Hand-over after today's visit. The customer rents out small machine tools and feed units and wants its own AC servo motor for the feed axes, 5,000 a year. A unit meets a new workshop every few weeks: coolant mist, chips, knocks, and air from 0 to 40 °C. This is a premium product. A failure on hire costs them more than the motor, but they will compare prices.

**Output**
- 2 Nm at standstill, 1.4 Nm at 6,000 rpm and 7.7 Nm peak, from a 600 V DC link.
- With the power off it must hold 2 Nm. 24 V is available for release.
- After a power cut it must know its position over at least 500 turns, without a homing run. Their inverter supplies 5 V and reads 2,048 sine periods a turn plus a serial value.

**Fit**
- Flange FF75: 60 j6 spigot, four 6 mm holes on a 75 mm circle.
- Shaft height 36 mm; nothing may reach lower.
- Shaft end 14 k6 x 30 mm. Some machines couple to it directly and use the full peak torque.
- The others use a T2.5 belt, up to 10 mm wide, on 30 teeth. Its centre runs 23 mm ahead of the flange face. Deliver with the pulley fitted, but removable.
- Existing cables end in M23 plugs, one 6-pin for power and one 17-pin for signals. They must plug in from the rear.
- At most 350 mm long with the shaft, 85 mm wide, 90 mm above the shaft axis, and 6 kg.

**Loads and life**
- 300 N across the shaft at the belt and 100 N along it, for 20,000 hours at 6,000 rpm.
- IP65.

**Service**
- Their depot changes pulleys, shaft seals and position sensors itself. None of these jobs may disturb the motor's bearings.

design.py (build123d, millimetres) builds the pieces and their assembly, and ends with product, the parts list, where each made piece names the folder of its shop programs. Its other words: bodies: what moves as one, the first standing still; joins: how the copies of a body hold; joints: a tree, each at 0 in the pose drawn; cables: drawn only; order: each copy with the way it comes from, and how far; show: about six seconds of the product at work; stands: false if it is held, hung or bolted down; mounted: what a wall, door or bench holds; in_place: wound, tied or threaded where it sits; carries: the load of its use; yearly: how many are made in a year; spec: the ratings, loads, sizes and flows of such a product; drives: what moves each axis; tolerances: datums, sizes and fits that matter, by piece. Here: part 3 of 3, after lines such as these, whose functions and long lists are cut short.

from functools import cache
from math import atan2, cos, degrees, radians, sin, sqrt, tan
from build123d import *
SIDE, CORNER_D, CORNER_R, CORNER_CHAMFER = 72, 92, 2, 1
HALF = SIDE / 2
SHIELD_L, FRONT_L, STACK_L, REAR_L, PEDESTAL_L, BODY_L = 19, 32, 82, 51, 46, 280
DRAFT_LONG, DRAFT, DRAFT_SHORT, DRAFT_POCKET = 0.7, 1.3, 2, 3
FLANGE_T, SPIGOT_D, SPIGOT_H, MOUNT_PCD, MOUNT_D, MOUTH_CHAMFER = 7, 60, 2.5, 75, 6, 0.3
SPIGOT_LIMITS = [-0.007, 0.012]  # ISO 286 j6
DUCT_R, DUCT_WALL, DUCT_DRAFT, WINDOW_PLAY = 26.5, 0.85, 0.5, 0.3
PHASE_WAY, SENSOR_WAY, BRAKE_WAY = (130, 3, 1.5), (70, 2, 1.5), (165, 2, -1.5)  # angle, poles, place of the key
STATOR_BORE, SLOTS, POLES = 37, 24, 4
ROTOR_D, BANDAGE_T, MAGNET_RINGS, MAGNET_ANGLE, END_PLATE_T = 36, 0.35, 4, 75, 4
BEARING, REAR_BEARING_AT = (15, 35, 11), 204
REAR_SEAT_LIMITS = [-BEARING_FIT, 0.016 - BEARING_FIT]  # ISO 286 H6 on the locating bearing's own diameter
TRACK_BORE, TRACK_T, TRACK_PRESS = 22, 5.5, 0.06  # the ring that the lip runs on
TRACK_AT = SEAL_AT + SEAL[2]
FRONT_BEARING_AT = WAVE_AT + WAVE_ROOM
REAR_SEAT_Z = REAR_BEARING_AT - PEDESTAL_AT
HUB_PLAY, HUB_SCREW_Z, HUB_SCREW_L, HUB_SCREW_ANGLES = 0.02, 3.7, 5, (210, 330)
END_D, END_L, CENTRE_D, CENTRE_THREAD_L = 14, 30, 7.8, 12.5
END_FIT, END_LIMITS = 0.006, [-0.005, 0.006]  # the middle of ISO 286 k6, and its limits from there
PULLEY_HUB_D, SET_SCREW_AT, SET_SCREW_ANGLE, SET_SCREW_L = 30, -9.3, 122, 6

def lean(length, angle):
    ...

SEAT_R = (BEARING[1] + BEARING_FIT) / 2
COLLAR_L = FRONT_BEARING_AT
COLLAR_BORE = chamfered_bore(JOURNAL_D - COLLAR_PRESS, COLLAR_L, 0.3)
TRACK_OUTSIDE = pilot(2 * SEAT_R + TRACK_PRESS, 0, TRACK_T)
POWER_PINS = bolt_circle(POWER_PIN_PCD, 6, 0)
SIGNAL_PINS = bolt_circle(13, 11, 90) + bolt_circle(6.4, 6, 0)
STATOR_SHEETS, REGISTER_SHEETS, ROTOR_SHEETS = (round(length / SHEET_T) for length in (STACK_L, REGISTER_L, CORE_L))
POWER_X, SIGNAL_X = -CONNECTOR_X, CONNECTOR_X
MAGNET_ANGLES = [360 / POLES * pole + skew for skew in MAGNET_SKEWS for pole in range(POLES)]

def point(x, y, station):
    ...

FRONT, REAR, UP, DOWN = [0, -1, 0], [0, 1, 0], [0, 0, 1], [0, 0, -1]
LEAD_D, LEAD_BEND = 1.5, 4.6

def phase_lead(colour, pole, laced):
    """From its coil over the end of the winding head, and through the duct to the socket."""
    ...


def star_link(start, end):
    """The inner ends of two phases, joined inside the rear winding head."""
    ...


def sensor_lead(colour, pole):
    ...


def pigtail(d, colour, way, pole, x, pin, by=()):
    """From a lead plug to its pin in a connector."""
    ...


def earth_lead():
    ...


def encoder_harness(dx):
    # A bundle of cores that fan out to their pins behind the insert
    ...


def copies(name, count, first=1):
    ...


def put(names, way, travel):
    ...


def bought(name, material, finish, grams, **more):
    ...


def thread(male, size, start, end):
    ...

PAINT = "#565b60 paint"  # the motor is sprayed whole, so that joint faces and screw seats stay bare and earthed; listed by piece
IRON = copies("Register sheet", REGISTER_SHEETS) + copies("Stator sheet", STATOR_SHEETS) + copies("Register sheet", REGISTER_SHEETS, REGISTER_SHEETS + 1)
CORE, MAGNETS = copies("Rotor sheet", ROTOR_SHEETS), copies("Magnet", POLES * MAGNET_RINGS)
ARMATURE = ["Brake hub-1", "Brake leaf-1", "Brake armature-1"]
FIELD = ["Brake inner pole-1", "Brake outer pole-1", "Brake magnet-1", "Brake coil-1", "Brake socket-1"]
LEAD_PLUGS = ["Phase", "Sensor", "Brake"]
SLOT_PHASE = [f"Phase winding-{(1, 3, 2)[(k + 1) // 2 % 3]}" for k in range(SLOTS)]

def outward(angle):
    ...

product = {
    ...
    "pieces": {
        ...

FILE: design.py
        "Connector screw": bought("hexalobular pan screw ISO 14583 M2.5x6", "steel", PAINT, 0.4, threads=[thread(True, 2.5, [0, 0, 0], [0, 0, -6])]),
        "Tie nut": {"bought": "ISO4032 M4", "material": "steel", "finish": PAINT},
        # These stand outside the rear O-ring with their heads inside the motor, so each head seals its own hole
        "Rear shield screw": bought("self-sealing socket cap screw M3x10", "steel", "zinc steel", 0.9, threads=[thread(True, 3, [0, 0, 0], [0, 0, -10])]),
        "Brake screw": {"bought": "ISO4762 M3x8"},
        "Support screw": {"bought": "ISO4762 M3x6"},
        "Earth screw": {"bought": "ISO4762 M3x6"},
        "Encoder screw": {"bought": "ISO4762 M5x50"},  # at the usual 5 N m the shaft's end bears 250 MPa
        "Cover screw": {"bought": "ISO4762 M3x10", "material": "steel", "finish": PAINT},
        "Set screw": {"bought": f"ISO4026 M5x{SET_SCREW_L}", "finish": "blackened steel"},
        "Hub screw": {"bought": f"ISO4026 M4x{HUB_SCREW_L}", "finish": "blackened steel"},
    },
    "bodies": {
        "frame": ["Flange shield-1"],
        "rotor": ["Shaft-1", *CORE, *MAGNETS, *ARMATURE, *copies("End plate", 2), "Bandage-1", *copies("Core key", 2), "Hub key-1", *copies("Hub screw", 2),
                  "Pulley-1", "Set screw-1", "Collar-1", "Seal case-1", "Shaft seal-1",
                  "Front bearing inner ring-1", "Rear bearing inner ring-1", "Shaft circlip-1", "Encoder shaft-1", "Encoder screw-1"],
    },
    "joins": [
        # Bonding varnish between the sheets
        *[[a, b, "glue"] for stack in (IRON, CORE) for a, b in zip(stack, stack[1:])],
        *[[name, "Shaft-1", "glue"] for name in (CORE[0], CORE[-1])],
        *[[f"Slot liner-{k + 1}", "Stator sheet-1", "glue"] for k in range(SLOTS)],
        *[[f"{name}-{k + 1}", SLOT_PHASE[k], "glue"] for name in ("Slot liner", "Slot wedge") for k in range(SLOTS)],
        *[[name, phase, "glue"] for name in [*copies("Phase paper", 2), *copies("Head sleeve", 2), "Lead guard-1"] for phase in copies("Phase winding", 3)],
        ["Temperature sensor-1", "Head sleeve-2", "glue"],
        # Epoxy
        *[[name, "Lead guard-1", "glue"] for name in ("Phase socket-1", "Sensor socket-1")],
        # Magnets and bandage
        *[[name, CORE[(2 * (k // POLES) + 1) * ROTOR_SHEETS // (2 * MAGNET_RINGS)], "glue"] for k, name in enumerate(MAGNETS)],
        *[["Bandage-1", name, "glue"] for name in MAGNETS + copies("End plate", 2)],
        # All screws but the earth screw take a releasable thread lock; only those that turn are listed
        ["Set screw-1", "Pulley-1", "glue"],
        *[[name, "Brake hub-1", "glue"] for name in copies("Hub screw", 2)],
        ["Encoder screw-1", "Shaft-1", "glue"],
        # Press fits; those on the shaft are made with its other end on an anvil
        *[[name, "Shaft-1", "press"] for name in ("End plate-1", "End plate-2", "Pulley-1", "Collar-1", "Front bearing inner ring-1", "Rear bearing inner ring-1")],
        ["Seal case-1", "Collar-1", "press"],
        ["Seal track-1", "Flange shield-1", "press"],
        *[["Stack pin-1", name, "press"] for name in ("Stator sheet-1", "Front housing-1")],
        *[["Stack pin-2", name, "press"] for name in (f"Stator sheet-{STATOR_SHEETS}", "Rear housing-1")],
        ["Dowel-1", "Front housing-1", "press"],
        ["Dowel-2", "Rear housing-1", "press"],
        *[[name, "Rear housing-1", "press"] for name in copies("Plate rivet", 2)],
        # Plugs are held by their sprung contacts and a latch
        ["Encoder plug-1", "Encoder body-1", "press"],
        *[[f"{name} plug-1", f"{name} socket-1", "press"] for name in LEAD_PLUGS],
    ],
    "joints": [{"name": "shaft", "type": "hinge", "on": "frame", "moves": "rotor", "at": point(0, 0, FRONT_BEARING_AT), "axis": REAR}],
    "drives": [{"joint": "shaft", "by": ["Stator sheet-20", "Magnet-1"], "rated": 1.4, "peak": 7.7, "speed": 36000, "brake": True}],

    # Rails, all from the inverter in its cabinet:
    #   U, V, W from a 600 V link, 2.1 A rated and 10.5 A peak: power connector (20 A), three leads of 0.5 mm2, phase plug (12 A), duct, star-connected winding
    #   24 V 0.4 A from the brake output: power connector, two leads, brake plug, brake coil
    #   5 V 0.2 A from the encoder input: signal connector, harness of two bundles (sine and cosine; supply and serial data), keyed plug
    #   2 mA from the temperature input: signal connector, two leads, sensor plug, a duct of their own, sensor on the head's sleeve
    #   Earth: power connector, green lead, lug under its own screw in the rear shield; on by bare joint faces, tie screws and stack pins
    # The machine's stop button acts in the inverter, which slows the shaft, drops the brake supply and cuts U, V and W.
    # Fuses, current limit and the brake's varistor are there too, and the sensor trips it when the winding overheats.
    "cables": [
        phase_lead("black", 0, []),
        phase_lead("brown", 1, [(23.5, 205), (23.5, 180), (23.5, 160), (24.3, 144)]),
        phase_lead("blue", 2, [(DUCT_R, 165), (DUCT_R, 148)]),
        star_link(243, 267), star_link(303, 327),
        sensor_lead("white", 0), sensor_lead("yellow", 1),
        *[pigtail(LEAD_D, colour, PHASE_WAY, pole, POWER_X, POWER_PINS[pole]) for pole, colour in enumerate(("black", "brown", "blue"))],
        pigtail(1.2, "red", BRAKE_WAY, 0, POWER_X, POWER_PINS[5], [(-20, 19)]), pigtail(1.2, "blue", BRAKE_WAY, 1, POWER_X, POWER_PINS[3], [(-22.5, 17)]),
        pigtail(1.2, "white", SENSOR_WAY, 0, SIGNAL_X, SIGNAL_PINS[0]), pigtail(1.2, "yellow", SENSOR_WAY, 1, SIGNAL_X, SIGNAL_PINS[1]),
        earth_lead(), encoder_harness(-1.8), encoder_harness(1.8),
    ],
    "order": [
        {"group": "flange shield", "steps": [
            {"put": ["Flange shield-1"]},
            put("Front circlip-1", REAR, 20),
            put("Seal track-1", FRONT, 20),
            put("Wave spring-1", REAR, 20)]},
        # Wound stator, housings and flange shield are built aside as one unit
        {"group": "stator", "steps": [
            {"put": IRON[:1]},
            *[put(name, REAR, 2) for name in IRON[1:]],
            put("Stack pin-1", FRONT, 45),
            put("Stack pin-2", REAR, 45),
            put(copies("Slot liner", SLOTS), REAR, 95),
            # The inserter pushes the wedges in together with the coils, before the heads are formed
            put(copies("Slot wedge", SLOTS), REAR, 95),
            *[{"put": [name], "in_place": "wound"} for name in copies("Phase winding", 3) + copies("Phase paper", 2)],
            put("Head sleeve-1", FRONT, 25),
            put("Head sleeve-2", REAR, 25),
            put("Temperature sensor-1", outward(SENSOR_WAY[0]), 20),
            # The guard is set square to the register and clocked to the stack pin in a jig, where it stays until the resin has cured
            put("Lead guard-1", REAR, 15),
            put(["Phase socket-1", "Sensor socket-1"], REAR, 12),
            # Housings
            put("Stator O-ring-1", FRONT, 25),
            put("Stator O-ring-2", REAR, 65),
            put("Front housing-1", FRONT, 30),
            put("Rear housing-1", REAR, 65),
            put(copies("Tie nut", 4), FRONT, 30),
            put(copies("Tie screw", 4), REAR, 150),
            put("Dowel-1", FRONT, 10),
            put("Dowel-2", REAR, 10),
            put("Front O-ring-1", FRONT, 10),
            # Bearing grease keeps this ring in its counterbore, and the wave spring on its circlip, while the unit is carried
            put("Rear O-ring-1", REAR, 15),
            put("@flange shield", FRONT, 15),
            put(copies("Shield screw", 4), FRONT, 35)]},
        {"group": "core", "steps": [{"put": CORE[:1]}, *[put(name, REAR, 2) for name in CORE[1:]]]},
        {"group": "rear shield", "steps": [
            {"put": ["Rear shield-1"]},
            put(["Rear bearing inner ring-1", "Rear bearing outer ring-1"], FRONT, 40),
            put("Rear circlip-1", FRONT, 30),
            put(FIELD, FRONT, 15),
            put(copies("Brake screw", 3), REAR, 55)]},
        # The motor is built up on its shaft: the nest holds that, and backs it for every press fit on it
        {"put": ["Shaft-1"]},
        put("End plate-1", REAR, 180),
        put("Core key-1", UP, 20),
        put("Core key-2", DOWN, 20),
        *[put(name, REAR, 180) for name in ("@core", "End plate-2")],
        *[put(name, outward(angle), 15) for name, angle in zip(MAGNETS, MAGNET_ANGLES)],
        {"put": ["Bandage-1"], "in_place": "wound"},
        put("Hub key-1", UP, 20),
        put(ARMATURE, REAR, 80),
        *[put(name, outward(angle), 10) for name, angle in zip(copies("Hub screw", 2), HUB_SCREW_ANGLES)],
        # The rotor is balanced here, on its bare journals, with the hub nipped against the shaft's step by its screws.
        # The hub is slid off its key while the rear end plate is drilled, and is back on for the check run
        put(["Front bearing inner ring-1", "Front bearing outer ring-1"], FRONT, 60),
        put("Collar-1", FRONT, 50),
        put("@rear shield", REAR, 65),
        put("Shaft circlip-1", REAR, 20),
        # The brake's gap lies in the open: it is gauged with the coil on and the shaft pushed rearward, as the wave spring will push it,
        # and the hub's screws are eased for that and then locked
        # The shaft's bare rear end stands on the nest's post, inside the rear shield's hub. Against the magnets' pull,
        # the stator comes over it on a slide, and a guide bar in the shaft's centre thread runs in a bush on the spigot
        put("@stator", FRONT, 225),
        put(copies("Rear shield screw", 4), REAR, 55),
        # The slide lets go, and seal and pulley are pressed on against that post: no force passes the balls or the encoder
        put(["Seal case-1", "Shaft seal-1"], FRONT, 45),
        put("Pulley-1", FRONT, 35),
        put("Set screw-1", outward(SET_SCREW_ANGLE), 15),
        # Each connector is wired on the bench, and its plugs drop through the pedestal's opening
        put(copies("Connector gasket", 2), UP, 10),
        put(["Power connector-1", "Power insert-1"], UP, 20),
        put(["Signal connector-1", "Signal insert-1"], UP, 20),
        put(copies("Connector screw", 8), UP, 45),
        put([f"{name} plug-1" for name in LEAD_PLUGS], REAR, 45),
        put("Earth lug-1", REAR, 50),
        put("Earth washer-1", REAR, 50),
        put("Earth screw-1", REAR, 55),
        # Encoder and cover
        {"group": "encoder", "steps": [
            {"put": ["Encoder body-1", "Encoder shaft-1", "Encoder board-1"]},
            put("Torque support-1", FRONT, 25),
            put(copies("Support screw", 2), FRONT, 25)]},
        put("@encoder", REAR, 25),
        put("Encoder screw-1", REAR, 75),
        # The taper has centred the encoder; its support is screwed down where it then lies, unstrained
        put(copies("Support screw", 2, 3), REAR, 55),
        put("Encoder plug-1", UP, 20),
        put("Cover gasket-1", REAR, 50),
        put("Encoder cover-1", REAR, 50),
        put(copies("Cover screw", 4), REAR, 60),
        # Rating plate
        put("Rating plate-1", outward(180), 10),
        put(copies("Plate rivet", 2), [1, lean(1, DRAFT_LONG), 0], 10),
    ],
    "show": [{"move": {"shaft": 90}, "seconds": 0.8}, {"move": {"shaft": 180}, "seconds": 0.8},
             {"move": {"shaft": 720}, "seconds": 2}, {"move": {"shaft": 0}, "seconds": 2.4}],
    # Limits of the standard faces, of the bearings' seats, and of the press fits that seal the drive end
    "tolerances": {
        "Shaft": {"features": [{"at": [(END_D + END_FIT) / 2, 0, -END_L / 2], "size": END_LIMITS}]},
        "Flange shield": {"features": [{"at": [SPIGOT_D / 2, 0, -SPIGOT_H / 2], "size": SPIGOT_LIMITS},
                                       {"at": [SEAT_R, 0, TRACK_AT + TRACK_T / 2], "size": "H6"},
                                       {"at": [SEAT_R, 0, FRONT_BEARING_AT + BEARING[2] / 2], "size": "H6"}]},
        "Rear shield": {"features": [{"at": [SEAT_R, 0, REAR_SEAT_Z + BEARING[2] / 2], "size": REAR_SEAT_LIMITS}]},
        "Collar": {"features": [{"at": [COLLAR_BORE[1][0], 0, COLLAR_L / 2], "size": "H6"}]},
        "Seal track": {"features": [{"at": [TRACK_OUTSIDE[-1][0], 0, TRACK_T / 2], "size": "h7"}]},
    },
    "stands": False,
    "mounted": ["Flange shield-1"],
    "carries": [{"on": ["Pulley-1"], "newtons": 300}],
    "spec": {
        "size": [SIDE, BODY_L + END_L, HALF + 77],
        "grams": 4900,
        "volts": 600, "watts": 880, "ip": 65,  # the inverter's link, and the power at the shaft
        "mates": [["Flange shield-1", f"PCD {MOUNT_PCD}"]],
        "loads": [{"joint": "shaft", "newton_metres": 7.7}, {"on": "Pulley-1", "newtons": 100, "way": REAR}],
    },
}
